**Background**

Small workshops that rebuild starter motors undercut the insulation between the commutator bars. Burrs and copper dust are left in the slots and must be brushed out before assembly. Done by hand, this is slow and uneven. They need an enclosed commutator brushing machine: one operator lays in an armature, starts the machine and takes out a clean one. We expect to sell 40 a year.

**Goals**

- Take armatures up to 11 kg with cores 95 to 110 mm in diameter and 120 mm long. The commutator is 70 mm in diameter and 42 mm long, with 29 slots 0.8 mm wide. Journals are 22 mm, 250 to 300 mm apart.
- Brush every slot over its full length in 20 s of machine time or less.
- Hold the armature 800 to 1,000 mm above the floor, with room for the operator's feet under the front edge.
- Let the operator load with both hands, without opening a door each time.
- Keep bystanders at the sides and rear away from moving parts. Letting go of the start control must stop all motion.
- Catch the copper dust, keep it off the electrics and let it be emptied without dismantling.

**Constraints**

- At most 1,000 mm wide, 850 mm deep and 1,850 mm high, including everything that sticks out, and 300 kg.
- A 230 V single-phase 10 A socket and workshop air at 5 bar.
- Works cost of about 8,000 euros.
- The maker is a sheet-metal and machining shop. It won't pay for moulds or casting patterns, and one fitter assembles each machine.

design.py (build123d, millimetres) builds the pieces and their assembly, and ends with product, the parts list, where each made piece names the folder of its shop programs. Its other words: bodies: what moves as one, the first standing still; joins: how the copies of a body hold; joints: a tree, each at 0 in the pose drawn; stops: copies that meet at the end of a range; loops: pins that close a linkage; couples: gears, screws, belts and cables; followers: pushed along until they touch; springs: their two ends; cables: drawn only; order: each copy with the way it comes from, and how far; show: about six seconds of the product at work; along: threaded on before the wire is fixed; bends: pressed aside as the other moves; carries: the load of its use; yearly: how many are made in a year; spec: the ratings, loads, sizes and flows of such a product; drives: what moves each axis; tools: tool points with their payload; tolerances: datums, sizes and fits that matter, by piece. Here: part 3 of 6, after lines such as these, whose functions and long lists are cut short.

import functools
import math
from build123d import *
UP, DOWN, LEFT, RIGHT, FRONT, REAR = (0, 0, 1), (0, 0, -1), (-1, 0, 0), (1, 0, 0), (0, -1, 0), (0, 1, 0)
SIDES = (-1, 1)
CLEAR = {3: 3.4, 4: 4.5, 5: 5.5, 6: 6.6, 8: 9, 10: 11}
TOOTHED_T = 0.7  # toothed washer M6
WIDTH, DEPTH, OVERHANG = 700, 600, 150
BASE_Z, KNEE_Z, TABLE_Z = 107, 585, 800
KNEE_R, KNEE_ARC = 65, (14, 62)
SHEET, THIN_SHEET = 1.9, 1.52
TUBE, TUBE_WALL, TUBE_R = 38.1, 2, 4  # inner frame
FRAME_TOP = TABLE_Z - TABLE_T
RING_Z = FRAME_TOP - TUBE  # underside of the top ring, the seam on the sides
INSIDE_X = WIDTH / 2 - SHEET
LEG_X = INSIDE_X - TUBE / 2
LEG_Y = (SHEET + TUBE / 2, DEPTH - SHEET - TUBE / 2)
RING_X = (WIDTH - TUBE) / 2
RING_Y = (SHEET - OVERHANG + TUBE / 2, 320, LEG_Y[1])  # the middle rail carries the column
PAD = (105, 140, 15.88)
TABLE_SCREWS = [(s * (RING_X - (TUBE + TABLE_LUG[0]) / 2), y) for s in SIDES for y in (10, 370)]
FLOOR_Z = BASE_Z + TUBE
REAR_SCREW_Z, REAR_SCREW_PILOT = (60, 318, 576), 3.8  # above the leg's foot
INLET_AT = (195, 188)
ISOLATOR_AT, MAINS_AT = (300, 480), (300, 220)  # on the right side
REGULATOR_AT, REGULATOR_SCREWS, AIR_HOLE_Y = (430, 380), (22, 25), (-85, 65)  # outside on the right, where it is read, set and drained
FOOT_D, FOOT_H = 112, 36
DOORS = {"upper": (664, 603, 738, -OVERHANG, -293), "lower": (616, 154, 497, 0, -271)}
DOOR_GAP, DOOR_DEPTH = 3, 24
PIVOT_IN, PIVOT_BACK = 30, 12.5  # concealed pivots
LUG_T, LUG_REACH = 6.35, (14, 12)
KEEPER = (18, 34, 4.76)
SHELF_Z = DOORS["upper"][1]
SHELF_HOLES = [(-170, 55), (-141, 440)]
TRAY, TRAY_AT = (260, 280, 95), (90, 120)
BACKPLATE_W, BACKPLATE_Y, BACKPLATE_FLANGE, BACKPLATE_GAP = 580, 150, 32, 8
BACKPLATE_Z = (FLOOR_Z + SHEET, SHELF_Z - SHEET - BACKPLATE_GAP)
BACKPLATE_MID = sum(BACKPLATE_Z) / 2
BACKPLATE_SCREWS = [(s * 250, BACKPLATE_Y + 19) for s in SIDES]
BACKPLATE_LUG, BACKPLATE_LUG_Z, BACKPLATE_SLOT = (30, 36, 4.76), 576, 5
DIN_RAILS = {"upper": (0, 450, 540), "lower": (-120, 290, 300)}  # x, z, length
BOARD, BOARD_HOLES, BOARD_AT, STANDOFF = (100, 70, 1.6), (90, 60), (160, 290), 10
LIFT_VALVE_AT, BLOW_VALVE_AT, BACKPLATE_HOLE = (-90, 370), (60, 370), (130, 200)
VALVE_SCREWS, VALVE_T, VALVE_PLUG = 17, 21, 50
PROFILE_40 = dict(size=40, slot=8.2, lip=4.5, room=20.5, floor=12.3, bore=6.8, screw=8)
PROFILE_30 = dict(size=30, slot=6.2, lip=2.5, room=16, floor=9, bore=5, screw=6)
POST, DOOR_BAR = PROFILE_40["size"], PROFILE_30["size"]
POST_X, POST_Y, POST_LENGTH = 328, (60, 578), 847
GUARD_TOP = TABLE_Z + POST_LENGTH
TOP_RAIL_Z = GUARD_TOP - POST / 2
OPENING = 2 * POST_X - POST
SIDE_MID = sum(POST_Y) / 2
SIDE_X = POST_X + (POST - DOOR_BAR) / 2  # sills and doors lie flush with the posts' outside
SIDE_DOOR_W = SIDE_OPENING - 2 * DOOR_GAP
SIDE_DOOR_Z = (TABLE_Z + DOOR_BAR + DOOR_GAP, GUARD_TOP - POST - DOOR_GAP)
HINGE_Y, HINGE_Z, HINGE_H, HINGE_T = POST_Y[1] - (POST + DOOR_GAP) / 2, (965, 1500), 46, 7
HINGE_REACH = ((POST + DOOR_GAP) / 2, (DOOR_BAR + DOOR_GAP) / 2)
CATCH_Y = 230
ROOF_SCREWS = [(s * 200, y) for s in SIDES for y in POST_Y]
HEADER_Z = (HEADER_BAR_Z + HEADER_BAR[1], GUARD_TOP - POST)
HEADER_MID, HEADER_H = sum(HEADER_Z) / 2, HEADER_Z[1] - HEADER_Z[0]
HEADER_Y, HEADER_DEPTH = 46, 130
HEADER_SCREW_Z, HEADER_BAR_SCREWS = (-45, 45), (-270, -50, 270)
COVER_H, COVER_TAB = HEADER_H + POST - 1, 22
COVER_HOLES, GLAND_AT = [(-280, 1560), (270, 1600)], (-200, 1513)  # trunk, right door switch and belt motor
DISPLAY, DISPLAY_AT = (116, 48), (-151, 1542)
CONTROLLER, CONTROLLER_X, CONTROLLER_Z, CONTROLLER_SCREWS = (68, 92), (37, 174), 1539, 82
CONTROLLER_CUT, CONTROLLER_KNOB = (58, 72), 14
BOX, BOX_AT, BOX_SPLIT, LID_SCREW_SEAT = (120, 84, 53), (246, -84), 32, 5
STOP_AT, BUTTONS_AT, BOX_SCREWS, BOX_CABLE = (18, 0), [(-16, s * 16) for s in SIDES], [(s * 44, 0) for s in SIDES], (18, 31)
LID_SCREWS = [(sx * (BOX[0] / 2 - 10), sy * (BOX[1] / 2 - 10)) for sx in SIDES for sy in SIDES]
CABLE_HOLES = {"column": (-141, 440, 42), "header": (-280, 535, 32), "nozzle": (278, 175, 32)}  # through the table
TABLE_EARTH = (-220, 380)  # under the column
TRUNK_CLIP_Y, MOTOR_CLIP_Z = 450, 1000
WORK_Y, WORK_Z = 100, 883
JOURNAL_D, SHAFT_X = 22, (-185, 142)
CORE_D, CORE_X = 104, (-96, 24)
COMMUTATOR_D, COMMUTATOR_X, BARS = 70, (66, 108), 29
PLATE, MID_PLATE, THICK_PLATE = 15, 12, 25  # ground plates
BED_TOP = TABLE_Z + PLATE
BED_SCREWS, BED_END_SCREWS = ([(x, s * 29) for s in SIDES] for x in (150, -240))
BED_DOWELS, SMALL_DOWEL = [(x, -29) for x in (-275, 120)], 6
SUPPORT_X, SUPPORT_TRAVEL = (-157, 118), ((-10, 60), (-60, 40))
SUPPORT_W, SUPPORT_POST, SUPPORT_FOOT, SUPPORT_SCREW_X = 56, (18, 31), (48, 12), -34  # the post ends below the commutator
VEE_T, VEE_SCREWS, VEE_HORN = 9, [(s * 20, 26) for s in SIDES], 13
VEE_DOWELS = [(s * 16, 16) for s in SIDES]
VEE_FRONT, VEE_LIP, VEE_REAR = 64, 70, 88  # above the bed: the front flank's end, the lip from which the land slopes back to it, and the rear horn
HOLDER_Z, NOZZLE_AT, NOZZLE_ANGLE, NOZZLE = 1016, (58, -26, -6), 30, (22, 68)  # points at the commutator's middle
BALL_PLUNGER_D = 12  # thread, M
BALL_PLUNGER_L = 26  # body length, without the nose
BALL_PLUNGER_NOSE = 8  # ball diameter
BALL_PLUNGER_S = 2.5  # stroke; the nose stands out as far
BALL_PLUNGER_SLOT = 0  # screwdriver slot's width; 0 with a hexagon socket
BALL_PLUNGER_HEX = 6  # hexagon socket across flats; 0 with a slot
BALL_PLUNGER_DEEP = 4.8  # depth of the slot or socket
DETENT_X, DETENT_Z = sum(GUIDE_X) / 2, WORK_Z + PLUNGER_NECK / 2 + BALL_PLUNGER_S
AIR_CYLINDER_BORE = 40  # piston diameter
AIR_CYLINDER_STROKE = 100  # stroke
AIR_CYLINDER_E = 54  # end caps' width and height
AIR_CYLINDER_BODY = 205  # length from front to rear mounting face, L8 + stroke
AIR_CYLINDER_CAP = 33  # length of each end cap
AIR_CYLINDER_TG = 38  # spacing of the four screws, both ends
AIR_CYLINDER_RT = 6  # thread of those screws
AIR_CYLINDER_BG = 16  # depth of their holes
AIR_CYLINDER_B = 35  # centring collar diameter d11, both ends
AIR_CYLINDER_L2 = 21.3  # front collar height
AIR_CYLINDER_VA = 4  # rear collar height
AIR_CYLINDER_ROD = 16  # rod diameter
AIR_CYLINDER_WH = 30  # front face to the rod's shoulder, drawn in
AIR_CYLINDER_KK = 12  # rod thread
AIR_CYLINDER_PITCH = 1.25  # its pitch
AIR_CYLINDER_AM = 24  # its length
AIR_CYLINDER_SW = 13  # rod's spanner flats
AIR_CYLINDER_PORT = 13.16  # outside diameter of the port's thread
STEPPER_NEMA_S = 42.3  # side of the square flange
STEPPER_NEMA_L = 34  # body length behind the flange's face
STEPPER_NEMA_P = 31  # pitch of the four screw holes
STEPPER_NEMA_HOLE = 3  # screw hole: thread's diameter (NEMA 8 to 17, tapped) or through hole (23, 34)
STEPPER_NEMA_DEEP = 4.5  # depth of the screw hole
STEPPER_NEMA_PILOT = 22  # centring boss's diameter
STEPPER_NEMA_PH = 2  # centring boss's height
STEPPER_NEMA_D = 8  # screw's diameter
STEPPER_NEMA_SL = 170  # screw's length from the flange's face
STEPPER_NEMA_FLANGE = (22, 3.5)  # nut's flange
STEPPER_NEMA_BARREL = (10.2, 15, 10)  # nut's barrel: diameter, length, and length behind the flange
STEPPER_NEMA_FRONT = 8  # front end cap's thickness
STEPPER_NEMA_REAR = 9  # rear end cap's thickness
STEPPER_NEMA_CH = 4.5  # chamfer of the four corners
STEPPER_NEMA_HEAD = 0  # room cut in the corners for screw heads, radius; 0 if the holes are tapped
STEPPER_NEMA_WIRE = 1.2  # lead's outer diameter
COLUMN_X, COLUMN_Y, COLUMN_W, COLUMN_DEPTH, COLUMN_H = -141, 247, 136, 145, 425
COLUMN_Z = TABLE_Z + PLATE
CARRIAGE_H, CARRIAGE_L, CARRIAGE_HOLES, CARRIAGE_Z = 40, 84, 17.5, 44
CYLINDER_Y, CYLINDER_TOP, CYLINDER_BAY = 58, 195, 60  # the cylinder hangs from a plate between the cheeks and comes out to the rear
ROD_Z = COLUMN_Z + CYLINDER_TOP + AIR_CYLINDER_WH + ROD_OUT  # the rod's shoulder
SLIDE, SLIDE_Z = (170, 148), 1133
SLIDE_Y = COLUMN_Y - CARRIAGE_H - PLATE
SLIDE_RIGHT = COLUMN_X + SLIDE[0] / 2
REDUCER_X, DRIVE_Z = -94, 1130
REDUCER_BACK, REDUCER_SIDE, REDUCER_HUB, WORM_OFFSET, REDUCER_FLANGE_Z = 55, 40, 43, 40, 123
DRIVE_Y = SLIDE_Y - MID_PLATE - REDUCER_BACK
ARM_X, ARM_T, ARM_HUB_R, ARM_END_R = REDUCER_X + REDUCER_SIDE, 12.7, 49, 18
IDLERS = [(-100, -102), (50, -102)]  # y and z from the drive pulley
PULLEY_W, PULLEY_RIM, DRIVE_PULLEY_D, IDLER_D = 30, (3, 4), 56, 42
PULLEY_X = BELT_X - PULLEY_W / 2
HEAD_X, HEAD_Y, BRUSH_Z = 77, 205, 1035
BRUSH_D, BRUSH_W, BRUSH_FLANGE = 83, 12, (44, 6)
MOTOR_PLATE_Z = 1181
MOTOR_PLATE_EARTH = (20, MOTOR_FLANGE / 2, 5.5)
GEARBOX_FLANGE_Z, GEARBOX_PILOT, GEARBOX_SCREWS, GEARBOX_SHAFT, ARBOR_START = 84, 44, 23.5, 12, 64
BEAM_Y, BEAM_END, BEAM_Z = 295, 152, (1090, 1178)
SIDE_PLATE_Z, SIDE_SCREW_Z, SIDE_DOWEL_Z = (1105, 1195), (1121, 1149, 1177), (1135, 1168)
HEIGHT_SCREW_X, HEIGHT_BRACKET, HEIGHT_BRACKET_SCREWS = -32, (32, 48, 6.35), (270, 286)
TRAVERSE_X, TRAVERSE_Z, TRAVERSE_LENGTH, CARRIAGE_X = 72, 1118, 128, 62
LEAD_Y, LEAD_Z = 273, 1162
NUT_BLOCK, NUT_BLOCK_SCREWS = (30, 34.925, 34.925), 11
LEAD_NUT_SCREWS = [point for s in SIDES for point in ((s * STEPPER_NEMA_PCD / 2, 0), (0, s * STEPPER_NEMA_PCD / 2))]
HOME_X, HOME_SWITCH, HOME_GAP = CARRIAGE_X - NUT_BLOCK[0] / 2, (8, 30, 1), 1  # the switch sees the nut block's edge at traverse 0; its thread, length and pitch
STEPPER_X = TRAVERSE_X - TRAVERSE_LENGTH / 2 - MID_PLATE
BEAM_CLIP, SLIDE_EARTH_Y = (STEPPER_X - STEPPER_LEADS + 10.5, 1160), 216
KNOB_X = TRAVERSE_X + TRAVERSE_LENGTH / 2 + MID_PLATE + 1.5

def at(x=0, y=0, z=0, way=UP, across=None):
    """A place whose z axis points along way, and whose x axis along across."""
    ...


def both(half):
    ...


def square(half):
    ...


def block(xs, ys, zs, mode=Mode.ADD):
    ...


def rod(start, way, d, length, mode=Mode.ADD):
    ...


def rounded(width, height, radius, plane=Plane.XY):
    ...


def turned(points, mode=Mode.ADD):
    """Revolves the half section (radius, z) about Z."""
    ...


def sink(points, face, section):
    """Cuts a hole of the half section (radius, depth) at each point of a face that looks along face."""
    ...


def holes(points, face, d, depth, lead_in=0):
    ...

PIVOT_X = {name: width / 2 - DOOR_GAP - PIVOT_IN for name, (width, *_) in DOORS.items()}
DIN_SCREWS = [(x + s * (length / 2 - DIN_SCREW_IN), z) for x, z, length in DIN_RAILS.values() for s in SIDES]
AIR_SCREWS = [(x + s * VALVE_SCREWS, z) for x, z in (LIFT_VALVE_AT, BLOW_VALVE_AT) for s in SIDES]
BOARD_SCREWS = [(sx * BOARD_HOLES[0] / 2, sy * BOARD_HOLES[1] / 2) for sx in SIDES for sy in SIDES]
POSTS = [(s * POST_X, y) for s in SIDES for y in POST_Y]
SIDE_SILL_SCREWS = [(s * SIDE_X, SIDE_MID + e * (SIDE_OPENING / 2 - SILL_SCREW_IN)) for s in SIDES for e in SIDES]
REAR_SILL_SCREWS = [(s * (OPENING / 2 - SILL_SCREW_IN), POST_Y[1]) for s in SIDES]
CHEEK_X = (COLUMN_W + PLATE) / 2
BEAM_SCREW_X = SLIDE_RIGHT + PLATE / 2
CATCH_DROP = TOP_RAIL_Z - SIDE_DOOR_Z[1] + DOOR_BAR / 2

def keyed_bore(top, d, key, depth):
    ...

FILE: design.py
def make_gearbox_case():
    """About the point where its axes cross: input up, output to the front."""
    with BuildPart() as case:
        Box(62, 62, 62)
        chamfer(case.edges(), 3)
        rod((0, 0, 31), UP, 50, GEARBOX_FLANGE_Z - 45)
        for xs, ys in ((28, 2), (2, 28)):
            block(both(xs), both(ys), (31, GEARBOX_FLANGE_Z - 14))  # ribs
        extrude(rounded(64, 64, 4, Plane.XY.offset(GEARBOX_FLANGE_Z)), 14, dir=DOWN)
        rod((0, 0, GEARBOX_FLANGE_Z), UP, GEARBOX_PILOT, 3)
        rod((0, -31, 0), FRONT, 44, ARBOR_START - 33)
        Box(46, 42, 46, mode=Mode.SUBTRACT)
        sink([(0, 0, GEARBOX_FLANGE_Z + 3)], UP, [(6.2, 0), (6.2, 5), (14, 5), (14, GEARBOX_FLANGE_Z)])
        sink([(0, 2 - ARBOR_START, 0)], FRONT, [(6.2, 0), (6.2, 4), (14, 4), (14, ARBOR_START + 27)])
        holes([(x, y, GEARBOX_FLANGE_Z) for x, y in square(GEARBOX_SCREWS)], UP, CLEAR[5], 14)
    return case.part


def bevel_shaft(back, seats, end):
    """A mitre wheel on its shaft, with a shoulder for a bearing."""
    r = GEARBOX_SHAFT / 2
    tail = [(0, back), (r, back), (r, 11)] if back < 0 else [(0, back)]
    turned([*tail, (10.7, 11), (17.7, 18), (15, 21), (8, 21), (8, seats[0]), (r, seats[0]), (r, end), (0, end)])


def make_gearbox_pinion():
    with BuildPart() as pinion:
        bevel_shaft(11, (26,), GEARBOX_FLANGE_Z + 31)
        block((0, 7.5), both(2), (GEARBOX_FLANGE_Z + 12, GEARBOX_FLANGE_Z + 30))
    return pinion.part


def make_gearbox_wheel():
    with BuildPart() as wheel:
        bevel_shaft(-28.5, (50,), ARBOR_START + 24)
        block((5, 6), both(6), (ARBOR_START + 4, ARBOR_START + 24), Mode.SUBTRACT)
    return wheel.part


def make_coupling():
    with BuildPart() as coupling:
        turned([(0, 0), (16, 0), (16, 19), (15, 19), (15, 29), (16, 29), (16, 48), (0, 48)])
        keyed_bore(48, 14, 5, 21)
        keyed_bore(21, GEARBOX_SHAFT, 4, 21)
        holes([(11, -14, z) for z in (9, 38)], FRONT, 6, 8)  # clamp screws
    return coupling.part


def make_brush():
    r, half = BRUSH_D / 2, BRUSH_W / 2
    with BuildPart() as brush:
        turned([(6.05, -half), (r, -half, 2), (r, half, 2), (6.05, half)])
    return brush.part


# The work: a starter armature, along z from the machine's centre line


def make_armature_core():
    r, j, shoulder = CORE_D / 2, JOURNAL_D / 2, SUPPORT_X[1] - 0.2
    with BuildPart() as core:
        turned([(0, SHAFT_X[0]), (j - 1, SHAFT_X[0]), (j, SHAFT_X[0] + 1), (j, -140), (14, -140), (14, CORE_X[0]), (r, CORE_X[0]), (r, CORE_X[1]),
                (14, CORE_X[1]), (14, shoulder - 0.5), (13.5, shoulder), (j, shoulder), (j, SHAFT_X[1] - 1), (j - 1, SHAFT_X[1]), (0, SHAFT_X[1])])
        with Locations(*[(0, 0, z) for z in CORE_X]):
            with PolarLocations(r, BARS):
                Box(10, 4, 5, mode=Mode.SUBTRACT)  # mouths of the slots
    return core.part


def make_armature_winding():
    with BuildPart() as winding:
        turned([(14, CORE_X[0]), (49, CORE_X[0]), (49, -118, 10), (34, -130), (14, -130)])
    return winding.part


def make_armature_risers():
    with BuildPart() as risers:
        turned([(14, CORE_X[1]), (47, CORE_X[1]), (47, 54), (14, 54)])
        with Locations((0, 0, 43)):
            with PolarLocations(48, BARS):
                Box(6, 7, 20)
    return risers.part


def make_armature_collar():
    with BuildPart() as collar:
        turned([(14, 54), (47, 54), (47, 59), (COMMUTATOR_D / 2 + 1, COMMUTATOR_X[0]), (14, COMMUTATOR_X[0])])
    return collar.part


def make_armature_commutator():
    r = COMMUTATOR_D / 2
    with BuildPart() as commutator:
        turned([(14, COMMUTATOR_X[0]), (r, COMMUTATOR_X[0]), (r, COMMUTATOR_X[1]), (14, COMMUTATOR_X[1])])
        with Locations((0, 0, sum(COMMUTATOR_X) / 2)):
            with PolarLocations(r, BARS):
                Box(2, 0.8, COMMUTATOR_X[1] - COMMUTATOR_X[0], mode=Mode.SUBTRACT)  # undercut mica
    return commutator.part


# Circlips, ring terminals, mains inlet, cable gland, ball plunger, air cylinder and stepper motor, to their data sheets

EXTERNAL_CIRCLIP_T = 1  # ring thickness
EXTERNAL_CIRCLIP_LUG = 3.3  # height of the lugs, across the ring
EXTERNAL_CIRCLIP_B = 1.8  # ring's width opposite the gap
EXTERNAL_CIRCLIP_HOLE = 1.7  # plier holes
EXTERNAL_CIRCLIP_WIDE = 3.4  # width of a lug, along the ring
EXTERNAL_CIRCLIP_GROOVE = 11.5  # groove diameter
EXTERNAL_CIRCLIP_GAP = 3.3  # gap between the lugs, fitted


def make_external_circlip_ring():
    inner = EXTERNAL_CIRCLIP_GROOVE / 2  # it sits on the groove's floor
    across = EXTERNAL_CIRCLIP_GAP / 2 + EXTERNAL_CIRCLIP_WIDE / 2  # from the middle to a plier hole
    with BuildPart() as ring:
        with BuildSketch() as flat:
            with Locations((0, 0.2 * EXTERNAL_CIRCLIP_B)):
                Circle(inner + 0.8 * EXTERNAL_CIRCLIP_B)  # off centre: the ring thins towards its lugs
            with Locations((-across, -0.6 * inner), (across, -0.6 * inner)):
                Rectangle(EXTERNAL_CIRCLIP_WIDE, inner + EXTERNAL_CIRCLIP_LUG, align=(Align.CENTER, Align.MAX))
            Circle(inner + EXTERNAL_CIRCLIP_LUG, mode=Mode.INTERSECT)
            Circle(inner, mode=Mode.SUBTRACT)
            Rectangle(EXTERNAL_CIRCLIP_GAP, inner + 2 * EXTERNAL_CIRCLIP_LUG, align=(Align.CENTER, Align.MAX), mode=Mode.SUBTRACT)
            fillet(flat.vertices(), 0.15 * EXTERNAL_CIRCLIP_B)
            down = math.sqrt((inner + EXTERNAL_CIRCLIP_LUG - EXTERNAL_CIRCLIP_HOLE) ** 2 - across**2)
            with Locations((-across, -down), (across, -down)):
                Circle(EXTERNAL_CIRCLIP_HOLE / 2, mode=Mode.SUBTRACT)  # for the pliers
        extrude(amount=EXTERNAL_CIRCLIP_T)
    return ring.part


INTERNAL_CIRCLIP_T = 1.2  # ring thickness
INTERNAL_CIRCLIP_LUG = 4.8  # height of the lugs, across the ring
INTERNAL_CIRCLIP_B = 2.9  # ring's width opposite the gap
INTERNAL_CIRCLIP_HOLE = 2  # plier holes
INTERNAL_CIRCLIP_GROOVE = 29.4  # groove diameter
INTERNAL_CIRCLIP_GAP = 5.4  # gap between the lugs, fitted


def make_internal_circlip_ring():
    outer = INTERNAL_CIRCLIP_GROOVE / 2  # it presses on the groove's floor
    reach, across = outer - INTERNAL_CIRCLIP_LUG + INTERNAL_CIRCLIP_HOLE, INTERNAL_CIRCLIP_GAP / 2 + INTERNAL_CIRCLIP_HOLE  # a plier hole from the middle of the ring, and of the gap
    turn = math.asin(across / reach)
    with BuildPart() as ring:
        with BuildSketch() as flat:
            Circle(outer + INTERNAL_CIRCLIP_B)
            with Locations((0, -0.2 * INTERNAL_CIRCLIP_B)):
                Circle(outer - 0.8 * INTERNAL_CIRCLIP_B, mode=Mode.SUBTRACT)  # off centre: the ring thins towards its lugs
            with Locations(Location((0, 0, 0), (0, 0, math.degrees(turn)))):
                with Locations((-INTERNAL_CIRCLIP_GAP / 4, -outer)):
                    Rectangle(2 * INTERNAL_CIRCLIP_HOLE + INTERNAL_CIRCLIP_GAP / 2, 2 * INTERNAL_CIRCLIP_LUG)
            mirror(about=Plane.YZ)
            Circle(outer, mode=Mode.INTERSECT)
            Rectangle(INTERNAL_CIRCLIP_GAP, 2 * outer, align=(Align.CENTER, Align.MAX), mode=Mode.SUBTRACT)
            fillet(flat.vertices(), 0.2 * INTERNAL_CIRCLIP_B)
            with Locations(*[(side * across, -reach * math.cos(turn)) for side in (-1, 1)]):
                Circle(INTERNAL_CIRCLIP_HOLE / 2, mode=Mode.SUBTRACT)  # for the pliers
        extrude(amount=INTERNAL_CIRCLIP_T)
    return ring.part


RING_TERMINAL_HOLE = 6.4  # hole in the ring
RING_TERMINAL_B = 11.6  # ring's outer diameter
RING_TERMINAL_T = 0.75  # ring thickness
RING_TERMINAL_F = 11  # from the stud's axis to the sleeve
RING_TERMINAL_H = 10  # sleeve length
RING_TERMINAL_BARREL = 3.3  # barrel's outer diameter; its bore is BARREL - 2 T
RING_TERMINAL_BARRELL = 4.8  # barrel length
RING_TERMINAL_SLEEVE = 4.3  # sleeve diameter before crimping


def make_ring_terminal_terminal():
    with BuildPart() as terminal:
        with BuildSketch():
            Circle(RING_TERMINAL_B / 2)
            with Locations((RING_TERMINAL_F / 2 - 0.1, 0)):
                Rectangle(RING_TERMINAL_F - 0.2, 0.85 * RING_TERMINAL_BARREL)  # the neck, which runs into the barrel
            Circle(RING_TERMINAL_HOLE / 2, mode=Mode.SUBTRACT)
        extrude(amount=RING_TERMINAL_T)
        with BuildSketch(Plane.YZ.offset(RING_TERMINAL_F - 0.8)):
            with Locations((0, RING_TERMINAL_BARREL / 2)):
                Circle(RING_TERMINAL_BARREL / 2)
                Circle(RING_TERMINAL_BARREL / 2 - RING_TERMINAL_T, mode=Mode.SUBTRACT)
        extrude(amount=RING_TERMINAL_BARRELL)
    return terminal.part


def make_ring_terminal_sleeve():
    with BuildPart() as sleeve:
        with BuildSketch(Plane.YZ.offset(RING_TERMINAL_F)):
            with Locations((0, RING_TERMINAL_BARREL / 2)):
                Circle(RING_TERMINAL_SLEEVE / 2)
                Circle(RING_TERMINAL_BARREL / 2 + 0.03, mode=Mode.SUBTRACT)
        extrude(amount=RING_TERMINAL_H)
        fillet(sleeve.edges().filter_by(GeomType.CIRCLE).group_by(Axis.X)[-1].sort_by(SortBy.RADIUS)[-1], 0.2)
    return sleeve.part


IEC_INLET_W = 31  # overall width
IEC_INLET_H = 24  # overall height
IEC_INLET_CORE = 31  # width of the flange without its screw lugs
IEC_INLET_T = 3  # flange thickness
IEC_INLET_CUT_W = 27.5  # cut-out width
IEC_INLET_CUT_H = 20  # cut-out height
IEC_INLET_CUT_R = 2  # largest corner radius of the cut-out
IEC_INLET_SCREWS = []  # screws from the middle, along x; none if it snaps in
IEC_INLET_SCREW = 3.4  # screw hole, countersunk for M3
IEC_INLET_CLIPS = [-1, 1]  # sides with a snap, -1 and 1; none if it is screwed
IEC_INLET_PANEL = 2  # panel thickness (snap-in: exact, screwed: the most)
IEC_INLET_INLET_Y = 0  # middle of the inlet above the middle of the cut-out
IEC_INLET_FUSE_Y = []  # middle of the fuse drawer; none without a fuse
IEC_INLET_BEHIND = 16  # depth of the body behind the panel's outside
IEC_INLET_TAB = 6.3  # tab width, 0.8 thick
IEC_INLET_TAB_L = 8  # tab length


def make_iec_inlet_inlet():
    floor = IEC_INLET_T - 16.5  # the pins stand on it
    with BuildPart() as inlet:
        with BuildSketch():
            RectangleRounded(IEC_INLET_CORE, IEC_INLET_H, 2)
            for x in IEC_INLET_SCREWS:
                with Locations((x, 0)):
                    Circle(IEC_INLET_W / 2 - abs(x))
            make_hull()
        extrude(amount=IEC_INLET_T)
        with BuildSketch():
            RectangleRounded(IEC_INLET_CUT_W - 0.4, IEC_INLET_CUT_H - 0.4, IEC_INLET_CUT_R + 0.3)
        extrude(amount=-IEC_INLET_BEHIND)
        with BuildSketch(Plane.XY.offset(IEC_INLET_T)):
            with Locations((0, IEC_INLET_INLET_Y)):
                Polygon((-12.3, -8.3), (12.3, -8.3), (12.3, 3.3), (7.3, 8.3), (-7.3, 8.3), (-12.3, 3.3), align=None)
        extrude(amount=-16.5, mode=Mode.SUBTRACT)
        with Locations((-7, IEC_INLET_INLET_Y - 2, floor - 0.5), (7, IEC_INLET_INLET_Y - 2, floor - 0.5), (0, IEC_INLET_INLET_Y + 2, floor - 0.5)):
            Box(2, 4, 15.5, align=(Align.CENTER, Align.CENTER, Align.MIN))
        with Locations((-7, IEC_INLET_INLET_Y - 2, -IEC_INLET_BEHIND), (7, IEC_INLET_INLET_Y - 2, -IEC_INLET_BEHIND), (0, IEC_INLET_INLET_Y + 2, -IEC_INLET_BEHIND)):
            Box(0.8, IEC_INLET_TAB, 2 * IEC_INLET_TAB_L)
        for x in IEC_INLET_SCREWS:
            with Locations((x, 0, IEC_INLET_T)):
                CounterSinkHole(IEC_INLET_SCREW / 2, 3.2)
        for side in IEC_INLET_CLIPS:  # snaps that spring out behind the panel
            with BuildSketch(Plane.XZ):
                Polygon((side * (IEC_INLET_CUT_W / 2 - 0.5), -IEC_INLET_PANEL - 0.1), (side * (IEC_INLET_CUT_W / 2 + 1), -IEC_INLET_PANEL - 0.1), (side * (IEC_INLET_CUT_W / 2 - 0.5), -IEC_INLET_PANEL - 7), align=None)
            extrude(amount=4, both=True)
        for y in IEC_INLET_FUSE_Y:
            with BuildSketch(Plane.XY.offset(IEC_INLET_T)):
                with Locations((0, y)):
                    Rectangle(24, 8)
                    Rectangle(23, 7, mode=Mode.SUBTRACT)
                with Locations((0, y + 3)):
                    Rectangle(7, 2)  # notch to pull the drawer out
            extrude(amount=-1.5, mode=Mode.SUBTRACT)
    return inlet.part


CABLE_GLAND_D = 16  # entry thread, major diameter
CABLE_GLAND_TL = 8  # length of the entry thread, from the hexagon
CABLE_GLAND_RING = 1  # sealing ring under the hexagon, squeezed
CABLE_GLAND_S = 19  # spanner size of body and dome nut
CABLE_GLAND_H = 23  # height above the panel, tightened
CABLE_GLAND_HEX = 5.5  # top of the body's hexagon above the panel
CABLE_GLAND_NECK = 16.1  # neck inside the dome nut
CABLE_GLAND_SEAL = 13.2  # outside of the seal
CABLE_GLAND_CMAX = 10  # thickest cable
CABLE_GLAND_NS = 22  # spanner size of the locknut
CABLE_GLAND_NT = 5  # thickness of the locknut
CABLE_GLAND_PANEL = 2  # panel between sealing ring and locknut, as drawn


def cable_gland_helper(s, z, h):
    with BuildPart() as hexagon:
        with Locations((0, 0, z)):
            Cylinder(0.578 * s, h, align=(Align.CENTER, Align.CENTER, Align.MIN))
        chamfer(hexagon.faces().sort_by(Axis.Z)[-1].edges(), 0.05 * s)
        with BuildSketch(Plane.XY.offset(z)):
            RegularPolygon(s / 2, 6, major_radius=False)
        extrude(amount=h, mode=Mode.INTERSECT)
    return hexagon.part


def make_cable_gland_body():
    r, top, end = CABLE_GLAND_D / 2, 0.66 * CABLE_GLAND_H, CABLE_GLAND_RING - CABLE_GLAND_TL
    with BuildPart() as body:
        add(cable_gland_helper(CABLE_GLAND_S, CABLE_GLAND_RING, CABLE_GLAND_HEX - CABLE_GLAND_RING))
        with BuildSketch(Plane.XZ):  # entry thread below, neck for the dome nut above
            Polygon((0, end), (r - 0.7, end), (r, end + 0.7), (r, CABLE_GLAND_RING + 0.5), (CABLE_GLAND_NECK / 2, CABLE_GLAND_RING + 0.5), (CABLE_GLAND_NECK / 2, top), (0, top), align=None)
        revolve(axis=Axis.Z)
        with BuildSketch(Plane.XZ):  # cable bore, and the pocket of the seal
            Polygon((0, -CABLE_GLAND_TL - 1), (CABLE_GLAND_CMAX / 2 + 0.4, -CABLE_GLAND_TL - 1), (CABLE_GLAND_CMAX / 2 + 0.4, CABLE_GLAND_HEX), (CABLE_GLAND_SEAL / 2, CABLE_GLAND_HEX), (CABLE_GLAND_SEAL / 2, top + 1), (0, top + 1), align=None)
        revolve(axis=Axis.Z, mode=Mode.SUBTRACT)
    return body.part


def make_cable_gland_seal():
    with BuildPart() as seal:
        with BuildSketch(Plane.XZ):
            Polygon((CABLE_GLAND_CMAX / 2, CABLE_GLAND_HEX), (CABLE_GLAND_SEAL / 2 - 0.05, CABLE_GLAND_HEX), (CABLE_GLAND_SEAL / 2 - 0.05, 0.7 * CABLE_GLAND_H), (CABLE_GLAND_CMAX / 2 + 0.6, 0.93 * CABLE_GLAND_H), (CABLE_GLAND_CMAX / 2, 0.93 * CABLE_GLAND_H), align=None)
        revolve(axis=Axis.Z)
        with BuildSketch():  # the sealing ring under the hexagon
            Circle(CABLE_GLAND_S / 2)
            Circle(CABLE_GLAND_D / 2 + 0.1, mode=Mode.SUBTRACT)
        extrude(amount=CABLE_GLAND_RING)
    return seal.part


def make_cable_gland_dome_nut():
    low, mouth = CABLE_GLAND_HEX + 1, CABLE_GLAND_CMAX / 2 + 0.7
    with BuildPart() as nut:
        add(cable_gland_helper(CABLE_GLAND_S, low, 0.64 * CABLE_GLAND_H - low))
        with BuildSketch(Plane.XZ):  # the rounded dome
            with BuildLine():
                Polyline((0, low), (0.48 * CABLE_GLAND_S, low), (0.48 * CABLE_GLAND_S, 0.7 * CABLE_GLAND_H))
                RadiusArc((0.48 * CABLE_GLAND_S, 0.7 * CABLE_GLAND_H), (mouth + 0.5, CABLE_GLAND_H), -0.42 * CABLE_GLAND_S)
                Polyline((mouth + 0.5, CABLE_GLAND_H), (0, CABLE_GLAND_H), (0, low))
            make_face()
        revolve(axis=Axis.Z)
        with BuildSketch(Plane.XZ):  # thread, then the cone that squeezes the seal
            Polygon((0, low - 1), (CABLE_GLAND_NECK / 2 + 0.05, low - 1), (CABLE_GLAND_NECK / 2 + 0.05, 0.67 * CABLE_GLAND_H), (CABLE_GLAND_SEAL / 2, 0.7 * CABLE_GLAND_H + 0.1), (mouth, 0.93 * CABLE_GLAND_H), (mouth, CABLE_GLAND_H + 1), (0, CABLE_GLAND_H + 1), align=None)
        revolve(axis=Axis.Z, mode=Mode.SUBTRACT)
    return nut.part


def make_cable_gland_locknut():
    with BuildPart() as nut:
        add(cable_gland_helper(CABLE_GLAND_NS, CABLE_GLAND_PANEL, CABLE_GLAND_NT), rotation=(180, 0, 0))
        Cylinder(CABLE_GLAND_D / 2 + 0.05, 4 * CABLE_GLAND_H, mode=Mode.SUBTRACT)
    return nut.part


def make_ball_plunger_body():
    r = BALL_PLUNGER_NOSE / 2
    lip = 0.12 * r
    mouth = math.sqrt(r * r - max(0, r - BALL_PLUNGER_S - lip) ** 2) + 0.02
    with BuildPart() as body:
        with Locations((0, 0, -BALL_PLUNGER_L / 2)):
            Cylinder(BALL_PLUNGER_D / 2, BALL_PLUNGER_L)
        chamfer(body.edges().filter_by(GeomType.CIRCLE), 0.08 * BALL_PLUNGER_D)
        with Locations((0, 0, -lip / 2)):
            Cylinder(mouth, lip, mode=Mode.SUBTRACT)  # rolled in, keeps the ball
        with Locations((0, 0, -lip - 0.3 * BALL_PLUNGER_L)):
            Cylinder(r + 0.05, 0.6 * BALL_PLUNGER_L, mode=Mode.SUBTRACT)  # room for the spring
        if BALL_PLUNGER_SLOT:
            with Locations((0, 0, BALL_PLUNGER_DEEP / 2 - BALL_PLUNGER_L)):
                Box(2 * BALL_PLUNGER_D, BALL_PLUNGER_SLOT, BALL_PLUNGER_DEEP, mode=Mode.SUBTRACT)
        else:
            with BuildSketch(Plane.XY.offset(-BALL_PLUNGER_L)):
                RegularPolygon(BALL_PLUNGER_HEX / 2, 6, major_radius=False)
            extrude(amount=BALL_PLUNGER_DEEP, mode=Mode.SUBTRACT)
    return body.part


def make_ball_plunger_ball():
    with BuildPart() as ball:
        with Locations((0, 0, BALL_PLUNGER_S - BALL_PLUNGER_NOSE / 2)):
            Sphere(BALL_PLUNGER_NOSE / 2)
    return ball.part

def make_air_cylinder_body():
    with BuildPart() as body:
        with Locations((0, 0, -AIR_CYLINDER_CAP / 2), (0, 0, AIR_CYLINDER_CAP / 2 - AIR_CYLINDER_BODY)):
            Box(AIR_CYLINDER_E, AIR_CYLINDER_E, AIR_CYLINDER_CAP)
        fillet(body.edges().filter_by(Axis.Z), AIR_CYLINDER_E * 0.1)
        with BuildSketch(Plane.XY.offset(-AIR_CYLINDER_CAP)):
            RectangleRounded(AIR_CYLINDER_E - 3, AIR_CYLINDER_E - 3, AIR_CYLINDER_E * 0.12)
            with PolarLocations(AIR_CYLINDER_E / 2 - 1.5, 4):
                Rectangle(6, 5.2, mode=Mode.SUBTRACT)  # sensor slots, narrow at the mouth
            with PolarLocations(AIR_CYLINDER_E / 2 - 4, 4):
                Rectangle(1.6, 7.5, mode=Mode.SUBTRACT)
        extrude(amount=2 * AIR_CYLINDER_CAP - AIR_CYLINDER_BODY)
        with Locations((0, 0, AIR_CYLINDER_L2 / 2)):
            Cylinder(AIR_CYLINDER_B / 2, AIR_CYLINDER_L2)
        with Locations((0, 0, -AIR_CYLINDER_BODY - AIR_CYLINDER_VA / 2)):
            Cylinder(AIR_CYLINDER_B / 2, AIR_CYLINDER_VA)
        with Locations((0, 0, -AIR_CYLINDER_BODY / 2)):
            Cylinder(AIR_CYLINDER_BORE / 2, AIR_CYLINDER_BODY - 2 * AIR_CYLINDER_CAP, mode=Mode.SUBTRACT)
        with Locations((0, 0, AIR_CYLINDER_L2 - AIR_CYLINDER_CAP)):
            Cylinder(AIR_CYLINDER_ROD / 2 + 0.1, 2 * AIR_CYLINDER_CAP, mode=Mode.SUBTRACT)
        for z in (0, -AIR_CYLINDER_BODY):
            with Locations((0, 0, z)):
                with GridLocations(AIR_CYLINDER_TG, AIR_CYLINDER_TG, 2, 2):
                    Cylinder(AIR_CYLINDER_RT / 2, 2 * AIR_CYLINDER_BG, mode=Mode.SUBTRACT)
        for z in (-AIR_CYLINDER_CAP / 2, AIR_CYLINDER_CAP / 2 - AIR_CYLINDER_BODY):
            with Locations(Location((0, AIR_CYLINDER_E / 2, z), (90, 0, 0))):
                Cylinder(AIR_CYLINDER_PORT / 2, 20, mode=Mode.SUBTRACT)
            with Locations(Location((AIR_CYLINDER_E * 0.3, AIR_CYLINDER_E / 2, z), (90, 0, 0))):
                Cylinder(3, 3, mode=Mode.SUBTRACT)  # cushion screw, sunk
                Cylinder(2.2, 1.6)
    return body.part


def make_air_cylinder_rod():
    with BuildPart() as rod:
        with Locations((0, 0, -AIR_CYLINDER_BODY + AIR_CYLINDER_CAP + 0.1)):
            Cylinder(AIR_CYLINDER_BORE / 2 - 0.1, AIR_CYLINDER_BODY - 2 * AIR_CYLINDER_CAP - AIR_CYLINDER_STROKE - 0.2, align=(Align.CENTER, Align.CENTER, Align.MIN))  # piston
            Cylinder(AIR_CYLINDER_ROD / 2, AIR_CYLINDER_BODY - AIR_CYLINDER_CAP + AIR_CYLINDER_WH - 0.1, align=(Align.CENTER, Align.CENTER, Align.MIN))
        flat = min(7, AIR_CYLINDER_WH - AIR_CYLINDER_L2 - 0.5)
        with Locations((AIR_CYLINDER_SW, 0, AIR_CYLINDER_WH - flat / 2), (-AIR_CYLINDER_SW, 0, AIR_CYLINDER_WH - flat / 2)):
            Box(AIR_CYLINDER_SW, AIR_CYLINDER_ROD, flat, mode=Mode.SUBTRACT)  # spanner flats
        with Locations((0, 0, AIR_CYLINDER_WH + AIR_CYLINDER_AM / 2)):
            Cylinder(AIR_CYLINDER_KK / 2, AIR_CYLINDER_AM)
        chamfer(rod.edges().group_by(Axis.Z)[-1], AIR_CYLINDER_PITCH * 0.7)
    return rod.part


def stepper_nema_helper(top, tall):
    """A length of the body behind the flange, with room for the screw heads."""
    with BuildPart() as block:
        with Locations((0, 0, top - tall / 2)):
            Box(STEPPER_NEMA_S, STEPPER_NEMA_S, tall)
        chamfer(block.edges().filter_by(Axis.Z), STEPPER_NEMA_CH)
        if STEPPER_NEMA_HEAD:
            for a in (45, 135, 225, 315):
                with Locations(Location((0, 0, 0), (0, 0, a)) * Location((STEPPER_NEMA_P * 0.7071, 0, top - tall / 2))):
                    Cylinder(STEPPER_NEMA_HEAD, tall, mode=Mode.SUBTRACT)
                    Box(STEPPER_NEMA_S, 2 * STEPPER_NEMA_HEAD, tall, align=(Align.MIN, Align.CENTER, Align.CENTER), mode=Mode.SUBTRACT)
    return block.part


def make_stepper_nema_caps():
    with BuildPart() as caps:
        with Locations((0, 0, -STEPPER_NEMA_FRONT / 2)):
            Box(STEPPER_NEMA_S, STEPPER_NEMA_S, STEPPER_NEMA_FRONT)
        chamfer(caps.edges().filter_by(Axis.Z), STEPPER_NEMA_CH)
        with Locations((0, 0, STEPPER_NEMA_PH / 2)):
            Cylinder(STEPPER_NEMA_PILOT / 2, STEPPER_NEMA_PH)
        with Locations((0, 0, STEPPER_NEMA_PH)):
            Hole(STEPPER_NEMA_D / 2 + 0.1, STEPPER_NEMA_PH + STEPPER_NEMA_FRONT - 1)
            CounterBoreHole(STEPPER_NEMA_D / 2 + 0.1, STEPPER_NEMA_D * 0.9, 0.6, STEPPER_NEMA_PH + 1)  # shallow recess in front of the bearing
        with Locations(*[(x, y, 0) for x in (-STEPPER_NEMA_P / 2, STEPPER_NEMA_P / 2) for y in (-STEPPER_NEMA_P / 2, STEPPER_NEMA_P / 2)]):
            Hole(STEPPER_NEMA_HOLE / 2, STEPPER_NEMA_DEEP)
        add(stepper_nema_helper(STEPPER_NEMA_REAR - STEPPER_NEMA_L, STEPPER_NEMA_REAR))
        with Locations((0, -STEPPER_NEMA_S / 2, STEPPER_NEMA_REAR * 0.6 - STEPPER_NEMA_L)):
            Box(4 * STEPPER_NEMA_WIRE + 1.5, 4, STEPPER_NEMA_WIRE + 1.5, mode=Mode.SUBTRACT)  # where the leads come out
        if not STEPPER_NEMA_HEAD:
            with Locations(*[(x, y, -STEPPER_NEMA_L + 0.6) for x in (-STEPPER_NEMA_P / 2, STEPPER_NEMA_P / 2) for y in (-STEPPER_NEMA_P / 2, STEPPER_NEMA_P / 2)]):
                Cylinder((STEPPER_NEMA_S - STEPPER_NEMA_P) / 4, 1.2, mode=Mode.SUBTRACT)  # the case screws' heads lie in these
    return caps.part


def make_stepper_nema_stator():
    return stepper_nema_helper(-STEPPER_NEMA_FRONT, STEPPER_NEMA_L - STEPPER_NEMA_FRONT - STEPPER_NEMA_REAR)


def make_lead_screw():
    low = 1.2 - STEPPER_NEMA_FRONT
    with BuildPart() as screw:
        rod((0, 0, low), UP, STEPPER_NEMA_D, STEPPER_NEMA_SL - low)
        chamfer(screw.edges().group_by(Axis.Z)[-1], 0.8)
    return screw.part


def make_lead_nut():
    """Its flange's seat is z = 0."""
    barrel, length, behind = STEPPER_NEMA_BARREL
    with BuildPart() as part:
        rod((0, 0, -behind), UP, barrel, length)
        rod((0, 0, 0), UP, *STEPPER_NEMA_FLANGE)
        holes([(0, 0, -behind)], DOWN, STEPPER_NEMA_D + 0.1, length)
        holes([(x, y, 0) for x, y in LEAD_NUT_SCREWS], DOWN, 3.5, STEPPER_NEMA_FLANGE[1])
    return part.part


def make_stepper_nema_leads():
    with BuildPart() as leads:  # the first 12 mm of about 300
        with Locations(*[Location((k * STEPPER_NEMA_WIRE * 1.05, -STEPPER_NEMA_S / 2 - 5, STEPPER_NEMA_REAR * 0.6 - STEPPER_NEMA_L), (90, 0, 0)) for k in (-1.5, -0.5, 0.5, 1.5)]):
            Cylinder(STEPPER_NEMA_WIRE / 2, 14)
    return leads.part


# Where the copies stand

FACING = (LEFT, RIGHT)
COLUMN, SLIDE_AT, DRIVE = at(COLUMN_X, COLUMN_Y, COLUMN_Z), at(COLUMN_X, SLIDE_Y, SLIDE_Z), at(REDUCER_X, DRIVE_Y, DRIVE_Z)
HEAD, BACKPLATE = at(HEAD_X, HEAD_Y, BRUSH_Z), at(0, BACKPLATE_Y, 0, FRONT)
BOX_TOP = at(*BOX_AT, TABLE_Z + BOX[2])
HOLDER = at(POST_X - POST / 2, POST_Y[0], HOLDER_Z, UP, LEFT)
ARBOR = HEAD * at(0, -ARBOR_START, 0, FRONT)
SUPPORTS = [at(x, WORK_Y, BED_TOP) for x in SUPPORT_X]
AXLES = [at(ARM_X + ARM_T, DRIVE_Y + y, DRIVE_Z + z, RIGHT) for y, z in IDLERS]
MOTORS = [DRIVE * at(0, -WORM_OFFSET, REDUCER_FLANGE_Z, UP, FRONT), at(HEAD_X, HEAD_Y, MOTOR_PLATE_Z + MID_PLATE, UP, FRONT)]
CYLINDER = COLUMN * at(0, CYLINDER_Y, CYLINDER_TOP)
ROD = at(COLUMN_X, COLUMN_Y + CYLINDER_Y, ROD_Z)
DOOR_AT = {name: at(0, y, (low + high) / 2, FRONT) for name, (_, low, high, y, _) in DOORS.items()}
LOCKS = [DOOR_AT[name] * at(DOORS[name][4]) for name in DOORS]
PIVOTS = [(PIVOT_X[name], y + PIVOT_BACK, z, way) for name, (_, low, high, y, _) in DOORS.items() for z, way in ((low, UP), (high, DOWN))]
DOOR_LUGS = [at(x, y, z - way[2] * LUG_T / 2) for x, y, z, way in PIVOTS]
FEET = [(s * LEG_X, y) for s in SIDES for y in LEG_Y]
EARTH_STUDS = {
    "inlet": at(260, 80, FLOOR_Z + SHEET, UP, LEFT), "floor": at(200, 50, FLOOR_Z + SHEET, UP, LEFT),
    **{f"{name} door": DOOR_AT[name] * at(PIVOT_X[name] - 35, 40, -SHEET, DOWN, FRONT) for name in DOORS},
    "header": at(-250, HEADER_Y + THIN_SHEET, 1490, REAR, UP), "rear panel": at(130, DEPTH - SHEET, 300, FRONT, DOWN),
    "header cover": at(-200, HEADER_Y + HEADER_DEPTH - THIN_SHEET, 1625, FRONT, LEFT), "roof": at(-200, 100, GUARD_TOP, DOWN, LEFT),
}
EARTH_SCREWS = {
    "table": at(*TABLE_EARTH, FRAME_TOP, DOWN), "slide": at(BEAM_SCREW_X, SLIDE_EARTH_Y, SIDE_PLATE_Z[1], UP, REAR),
    "brush head": at(HEAD_X, HEAD_Y, MOTOR_PLATE_Z) * at(*MOTOR_PLATE_EARTH, REAR, UP),
}
EARTH_RINGS = {**{name: stud * at(0, 0, 1) for name, stud in EARTH_STUDS.items()}, **{name: seat * at(0, 0, TOOTHED_T) for name, seat in EARTH_SCREWS.items()}}
STEPPER_CLIP = at(BEAM_CLIP[0], BEAM_Y + PLATE, BEAM_CLIP[1], REAR, LEFT)
COVER_SCREWS = [at(s * OPENING / 2, HEADER_Y + HEADER_DEPTH - COVER_TAB / 2, HEADER_MID + z, face) for s, face in zip(SIDES, FACING) for z in HEADER_SCREW_Z]
GLAND = at(GLAND_AT[0], HEADER_Y + HEADER_DEPTH, GLAND_AT[1], REAR)
DOOR_PANES = [at(s * SIDE_X, SIDE_MID, SIDE_DOOR_Z[0] + DOOR_BAR, face, (0, -s, 0)) for s, face in zip(SIDES, FACING[::-1])]
REAR_PANE = at(0, POST_Y[1], TABLE_Z + POST, FRONT)
SHAFT_ENDS = [at(x, DRIVE_Y, DRIVE_Z, face) for x, face in zip((REDUCER_X - REDUCER_HUB, PULLEY_X + PULLEY_W), FACING)]
BACK_RESTS = [place * at(VEE_T / 2, (SUPPORT_W - VEE_HORN) / 2, VEE_REAR) for place in SUPPORTS]
TRUNK_CLIP = at(-OPENING / 2, TRUNK_CLIP_Y, TOP_RAIL_Z, RIGHT, DOWN)
MOTOR_CLIP = COLUMN * at(CHEEK_X, COLUMN_DEPTH, MOTOR_CLIP_Z - COLUMN_Z, REAR)
INLET = at(-WIDTH / 2, *INLET_AT, LEFT)
STILE_Y = [SIDE_MID + e * (SIDE_DOOR_W - DOOR_BAR) / 2 for e in SIDES]
DOOR_RAIL_Z = (SIDE_DOOR_Z[0] + DOOR_BAR / 2, SIDE_DOOR_Z[1] - DOOR_BAR / 2)
HINGES = [at(s * (POST_X + POST / 2), HINGE_Y, z, face, (0, 0, -s)) for s, face in zip(SIDES, FACING) for z in HINGE_Z]
CATCHES = [at(s * OPENING / 2, CATCH_Y, TOP_RAIL_Z, face) for s, face in zip(SIDES, FACING[::-1])]
STRIKES = [place * at(-CATCH_DROP, 0, DOOR_BAR - POST) for place in CATCHES]
HEADER_SCREWS = [at(s * OPENING / 2, POST_Y[0], HEADER_MID + z, face) for s, face in zip(SIDES, FACING[::-1]) for z in HEADER_SCREW_Z]
CONTROLLERS = [at(x, HEADER_Y, CONTROLLER_Z, FRONT) for x in CONTROLLER_X]
LEAD_NUT, HAND_KNOB = (at(x, LEAD_Y, LEAD_Z, RIGHT) for x in (CARRIAGE_X + NUT_BLOCK[0] / 2, KNOB_X))
HOME = at(HOME_X, BEAM_Y - CARRIAGE_H + NUT_BLOCK[1] + HOME_GAP, LEAD_Z, REAR)
HEIGHT_SCREW = at(HEIGHT_SCREW_X, BEAM_Y + PLATE / 2, SIDE_PLATE_Z[1])
REGULATOR = at(WIDTH / 2, *REGULATOR_AT, RIGHT, REAR)
DETENT = at(DETENT_X, WORK_Y, DETENT_Z, DOWN)
LOCATED = [  # a dowel and a diamond pin each for the bed, both vee plates and the side plate
    *[at(x, WORK_Y + y, TABLE_Z) for x, y in BED_DOWELS], *[place * at(0, y, z, RIGHT, REAR) for place in SUPPORTS for y, z in VEE_DOWELS],
    *[at(SLIDE_RIGHT, SLIDE_Y + PLATE / 2, z, RIGHT) for z in SIDE_DOWEL_Z],
]
STEPPER_AT = at(STEPPER_X, LEAD_Y, LEAD_Z, RIGHT, REAR)
WORK = at(0, WORK_Y, WORK_Z, RIGHT)
SEAT_40, SEAT_30 = (p["size"] / 2 - p["lip"] for p in (PROFILE_40, PROFILE_30))  # from a profile's axis to the underside of its lips


def on_rail(row, *xs):
    return [BACKPLATE * at(x, DIN_RAILS[row][1]) for x in xs]


PLACES = {
    # cabinet
    "Front leg": [at(s * LEG_X, LEG_Y[0], BASE_Z) for s in SIDES],
    "Rear leg": [at(s * LEG_X, LEG_Y[1], BASE_Z) for s in SIDES],
    "Bottom cross rail": [at(TUBE / 2 - LEG_X, y, BASE_Z + TUBE / 2, RIGHT) for y in LEG_Y],
    "Bottom side rail": [at(s * RING_X, LEG_Y[0] + TUBE / 2, BASE_Z + TUBE / 2, REAR) for s in SIDES],
    "Ring side rail": [at(s * RING_X, SHEET - OVERHANG, RING_Z + TUBE / 2, REAR) for s in SIDES],
    "Ring cross rail": [at(TUBE / 2 - RING_X, y, RING_Z + TUBE / 2, RIGHT) for y in RING_Y],
    "Foot pad": [at(x, y, BASE_Z - PAD[2] / 2, way, across) for (x, y), way, across in zip(FEET, (UP, DOWN, DOWN, UP), (RIGHT, RIGHT, LEFT, LEFT))],
    "Table lug": [at(x, y, FRAME_TOP) for x, y in TABLE_SCREWS],
    "Floor sheet": [at(0, 0, FLOOR_Z)],
    "Shelf": [at(0, 0, SHELF_Z - SHEET)],
    "Backplate lug": [BACKPLATE * at(x, BACKPLATE_LUG_Z) for x, _ in BACKPLATE_SCREWS],
    "Front panel": [at(0, 0, BASE_Z)],
    "Left panel": [at(-WIDTH / 2, 0, BASE_Z)],
    "Right panel": [at(INSIDE_X, 0, BASE_Z)],
    "Knee strip": [at(s * LEG_X, -KNEE_R, KNEE_Z - KNEE_R) for s in SIDES],
    "Knee cheek": [at(s * (LEG_X - (TUBE - SHEET) / 2), -KNEE_R, KNEE_Z - KNEE_R) for s in SIDES],
    "Upper door lug": DOOR_LUGS[:2],
    "Lower door lug": DOOR_LUGS[2:],
    "Keeper": [DOOR_AT["upper"] * at(KEEPER[1] / 2 - INSIDE_X, 0, -DOOR_DEPTH, UP, REAR), DOOR_AT["lower"] * at((KEEPER[0] + TUBE) / 2 - LEG_X, 0, -DOOR_DEPTH)],
    "Rear panel": [at(0, DEPTH, BASE_Z)],
    "Rear panel screw": [at(s * LEG_X, DEPTH, BASE_Z + z, REAR) for s in SIDES for z in REAR_SCREW_Z],
    "Foot base": [at(x, y) for x, y in FEET],
    "Foot stud": [at(x, y, FOOT_H) for x, y in FEET],
    "Foot nut": [at(x, y, BASE_Z - PAD[2], DOWN) for x, y in FEET],
    "Upper door": [DOOR_AT["upper"]],
    "Lower door": [DOOR_AT["lower"]],
    "Door pivot": [at(*pivot) for pivot in PIVOTS],
    "Door washer": [at(*pivot) for pivot in PIVOTS[::2]],
    "Lock barrel": LOCKS,
    "Lock plug": LOCKS,
    "Lock cam": LOCKS,
    "Lock nut": [lock * at(0, 0, -SHEET, DOWN) for lock in LOCKS],
    "Earth stud": [*EARTH_STUDS.values()],
    "Earth ring": [*EARTH_RINGS.values()],
    "Earth sleeve": [*EARTH_RINGS.values()],
    "Earth washer": [seat * at(0, 0, RING_TERMINAL_T) for seat in EARTH_RINGS.values()] + [*EARTH_SCREWS.values()],
    "Earth nut": [EARTH_RINGS[name] * at(0, 0, RING_TERMINAL_T + TOOTHED_T) for name in EARTH_STUDS],
    "Earth screw": [EARTH_RINGS[name] * at(0, 0, RING_TERMINAL_T + TOOTHED_T) for name in EARTH_SCREWS],
    "Chip tray": [at(*TRAY_AT, SHELF_Z, DOWN)],
    "Cabinet grommet": [*[at(x, y, SHELF_Z - SHEET) for x, y in SHELF_HOLES], BACKPLATE * at(*BACKPLATE_HOLE, -SHEET), *[REGULATOR * at(x, 0, -SHEET) for x in AIR_HOLE_Y]],
    "Inlet valve body": [INLET],
    "Inlet valve sleeve": [INLET],
    "Inlet valve nut": [INLET * at(0, 0, -SHEET, DOWN)],
    "Isolator handle": [at(WIDTH / 2, *ISOLATOR_AT, RIGHT)],
    "Isolator switch": [at(INSIDE_X, *ISOLATOR_AT, RIGHT)],
    "Mains inlet": [at(WIDTH / 2, *MAINS_AT, RIGHT, REAR)],
    "Filter regulator": [REGULATOR],
    "Regulator screw": [REGULATOR * at(x, REGULATOR_SCREWS[1], 3) for x in both(REGULATOR_SCREWS[0])],
    "Regulator nut": [REGULATOR * at(x, REGULATOR_SCREWS[1], -SHEET, DOWN) for x in both(REGULATOR_SCREWS[0])],
    # backplate
    "Backplate": [BACKPLATE * at(0, BACKPLATE_MID)],
    "Backplate screw": [at(x, y, BACKPLATE_Z[0] + SHEET) for x, y in BACKPLATE_SCREWS] + [BACKPLATE * at(x, BACKPLATE_LUG_Z, -SHEET, DOWN) for x, _ in BACKPLATE_SCREWS],
    "Backplate nut": [at(x, y, FLOOR_Z, DOWN) for x, y in BACKPLATE_SCREWS],
    "Mounting nut": [BACKPLATE * at(x, z, -SHEET, DOWN) for x, z in DIN_SCREWS] + [BACKPLATE * at(x, z) for x, z in AIR_SCREWS],
    "Upper mounting rail": on_rail("upper", DIN_RAILS["upper"][0]),
    "Lower mounting rail": on_rail("lower", DIN_RAILS["lower"][0]),
    "Mounting rail screw": [BACKPLATE * at(x, z, 1) for x, z in DIN_SCREWS],
    "Breaker": on_rail("upper", 235),
    "Power supply": on_rail("upper", 180),
    "Contactor": on_rail("upper", 122, 74),
    "Motor relay": on_rail("upper", 32, 2, -28, -255),
    "Safety relay": on_rail("upper", -80),
    "PLC": on_rail("upper", -175),
    "Terminal row": on_rail("lower", -180, -60),
    "Stepper driver": on_rail("lower", 6),
    "Board standoff": [BACKPLATE * at(BOARD_AT[0] + x, BOARD_AT[1] + y, -SHEET) for x, y in BOARD_SCREWS],
    "Driver board": [BACKPLATE * at(*BOARD_AT, STANDOFF - SHEET)],
    "Board screw": [BACKPLATE * at(BOARD_AT[0] + x, BOARD_AT[1] + y, STANDOFF - SHEET + BOARD[2]) for x, y in BOARD_SCREWS],
    "Lift valve": [BACKPLATE * at(*LIFT_VALVE_AT, -SHEET, DOWN, LEFT)],
    "Blow valve": [BACKPLATE * at(*BLOW_VALVE_AT, -SHEET, DOWN, LEFT)],
    "Valve screw": [BACKPLATE * at(x, z, -SHEET - VALVE_T, DOWN) for x, z in AIR_SCREWS],
    # table and guard
    "Table": [at(0, 0, TABLE_Z)],
    "Table screw": [at(x, y, TABLE_Z) for x, y in TABLE_SCREWS],
    "Column bush": [at(*CABLE_HOLES["column"][:2], FRAME_TOP)],
    "Table bush": [at(*CABLE_HOLES[name][:2], FRAME_TOP) for name in ("header", "nozzle")],
    "Post": [at(x, y, TABLE_Z, UP, across) for (x, y), across in zip(POSTS, (RIGHT, FRONT, REAR, LEFT))],
    "Post screw": [at(x, y, FRAME_TOP, DOWN) for x, y in POSTS],
    "Post cap": [at(x, y, GUARD_TOP) for x, y in POSTS],
    "Top cross rail": [at(-OPENING / 2, y, TOP_RAIL_Z, RIGHT) for y in POST_Y],
    "Top side rail": [at(s * POST_X, POST_Y[0] + POST / 2, TOP_RAIL_Z, REAR) for s in SIDES],
    "Top rail screw": [at(s * (POST_X - SEAT_40), y, TOP_RAIL_Z, face) for s, face in zip(SIDES, FACING) for y in POST_Y]
    + [at(s * POST_X, y - face[1] * SEAT_40, TOP_RAIL_Z, face) for s in SIDES for y, face in zip(POST_Y, (FRONT, REAR))],
    "Rear sill": [at(-OPENING / 2, POST_Y[1], TABLE_Z + POST / 2, RIGHT)],
    "Rear sill screw": [at(x, y, TABLE_Z + PROFILE_40["lip"]) for x, y in REAR_SILL_SCREWS],
    "Side sill": [at(s * SIDE_X, POST_Y[0] + POST / 2, TABLE_Z + DOOR_BAR / 2, REAR, UP) for s in SIDES],
    "Side sill screw": [at(x, y, TABLE_Z + PROFILE_30["lip"]) for x, y in SIDE_SILL_SCREWS],
    "Rear pane": [REAR_PANE],
    "Rear gasket": [REAR_PANE],
    "Post strip": [at(s * POST_X, POST_Y[0] - POST / 2, TABLE_Z + POST_LENGTH / 2, FRONT, UP) for s in SIDES],
    "Rail strip": [at(0, POST_Y[0] - POST / 2, TOP_RAIL_Z, FRONT)],
    "Roof": [at(0, SIDE_MID, GUARD_TOP)],
    "Roof nut": [at(x, y, GUARD_TOP) for x, y in ROOF_SCREWS],
    "Roof screw": [at(x, y, GUARD_TOP + THIN_SHEET) for x, y in ROOF_SCREWS],
    "Door stile": [at(s * SIDE_X, y, SIDE_DOOR_Z[0], UP, face) for s in SIDES for y, face in zip(STILE_Y, (FRONT, REAR))],
    "Door rail": [at(s * SIDE_X, STILE_Y[0] + DOOR_BAR / 2, z, REAR) for s in SIDES for z in DOOR_RAIL_Z],
    "Door corner screw": [at(s * SIDE_X, y - face[1] * SEAT_30, z, face) for s in SIDES for y, face in zip(STILE_Y, (FRONT, REAR)) for z in DOOR_RAIL_Z],
    "Door pane": DOOR_PANES,
    "Door gasket": DOOR_PANES,
    "Hinge post leaf": HINGES,
    "Hinge door leaf": HINGES,
    "Hinge post nut": [hinge * at(0, HINGE_REACH[0]) for hinge in HINGES],
    "Hinge door nut": [hinge * at(0, -HINGE_REACH[1]) for hinge in HINGES],
    "Hinge post screw": [hinge * at(0, HINGE_REACH[0], HINGE_T) for hinge in HINGES],
    "Hinge door screw": [hinge * at(0, -HINGE_REACH[1], HINGE_T) for hinge in HINGES],
    "Door catch": CATCHES,
    "Catch nut": [catch * Rotation(0, 0, 90) for catch in CATCHES],
    "Catch screw": [catch * at(0, 0, 12) for catch in CATCHES],
    "Door strike": STRIKES,
    "Strike nut": [strike * Rotation(0, 0, 90) for strike in STRIKES],
    "Strike screw": [strike * at(0, 0, 4) for strike in STRIKES],
    "Trunk clip": [TRUNK_CLIP],
    "Clip nut": [TRUNK_CLIP * Rotation(0, 0, 90)],
    "Motor cable clip": [MOTOR_CLIP],
    "Stepper cable clip": [STEPPER_CLIP],
    "Clip screw": [clip * at(0, 0, 2.4) for clip in (TRUNK_CLIP, MOTOR_CLIP, STEPPER_CLIP)],
    # header and button box
    "Header pan": [at(0, HEADER_Y, HEADER_MID, FRONT)],
    "Header nut": HEADER_SCREWS,
    "Header screw": [place * at(0, 0, THIN_SHEET) for place in HEADER_SCREWS],
    "Header bar": [at(0, POST_Y[0], HEADER_Z[0])],
    "Header bar screw": [at(x, POST_Y[0], HEADER_Z[0] + THIN_SHEET) for x in HEADER_BAR_SCREWS],
    "Header cover": [at(0, HEADER_Y + HEADER_DEPTH, HEADER_Z[0] + COVER_H / 2, REAR, LEFT)],
    "Header cover screw": COVER_SCREWS,
    "Header cover nut": [place * at(0, 0, -2 * THIN_SHEET, DOWN) for place in COVER_SCREWS],
    **{f"Gland {part}": [GLAND] for part in ("body", "seal", "dome nut")},
    "Gland locknut": [GLAND * at(0, 0, CABLE_GLAND_PANEL - THIN_SHEET)],
    "Header grommet": [at(x, HEADER_Y + HEADER_DEPTH, z, FRONT) for x, z in COVER_HOLES],
    "Display": [at(DISPLAY_AT[0], HEADER_Y, DISPLAY_AT[1], FRONT)],
    "Speed controller": CONTROLLERS,
    "Speed knob": [place * at(0, CONTROLLER_KNOB, 4) for place in CONTROLLERS],
    "Controller screw": [place * at(0, s * CONTROLLER_SCREWS / 2, 4) for place in CONTROLLERS for s in SIDES],
    "Controller nut": [place * at(0, s * CONTROLLER_SCREWS / 2, -THIN_SHEET, DOWN) for place in CONTROLLERS for s in SIDES],
    "Button box base": [at(*BOX_AT, TABLE_Z)],
    "Button box screw": [at(BOX_AT[0] + x, BOX_AT[1] + y, TABLE_Z + 3) for x, y in BOX_SCREWS],
    "Button box lid": [at(*BOX_AT, TABLE_Z + BOX_SPLIT)],
    "Lid screw": [BOX_TOP * at(x, y, -LID_SCREW_SEAT) for x, y in LID_SCREWS],
    "Stop button body": [BOX_TOP * at(*STOP_AT)],
    "Stop button head": [BOX_TOP * at(*STOP_AT)],
    "Stop button nut": [BOX_TOP * at(*STOP_AT, -3, DOWN)],
    "Push button": [BOX_TOP * at(x, y) for x, y in BUTTONS_AT],
    "Push button nut": [BOX_TOP * at(x, y, -3, DOWN) for x, y in BUTTONS_AT],
    # fixture
    "Bed": [at(0, WORK_Y, TABLE_Z)],
    "Bed screw": [at(x, WORK_Y + y, BED_TOP - 8.5) for x, y in BED_SCREWS],
    "Bed end screw": [at(x, WORK_Y + y, BED_TOP) for x, y in BED_END_SCREWS],
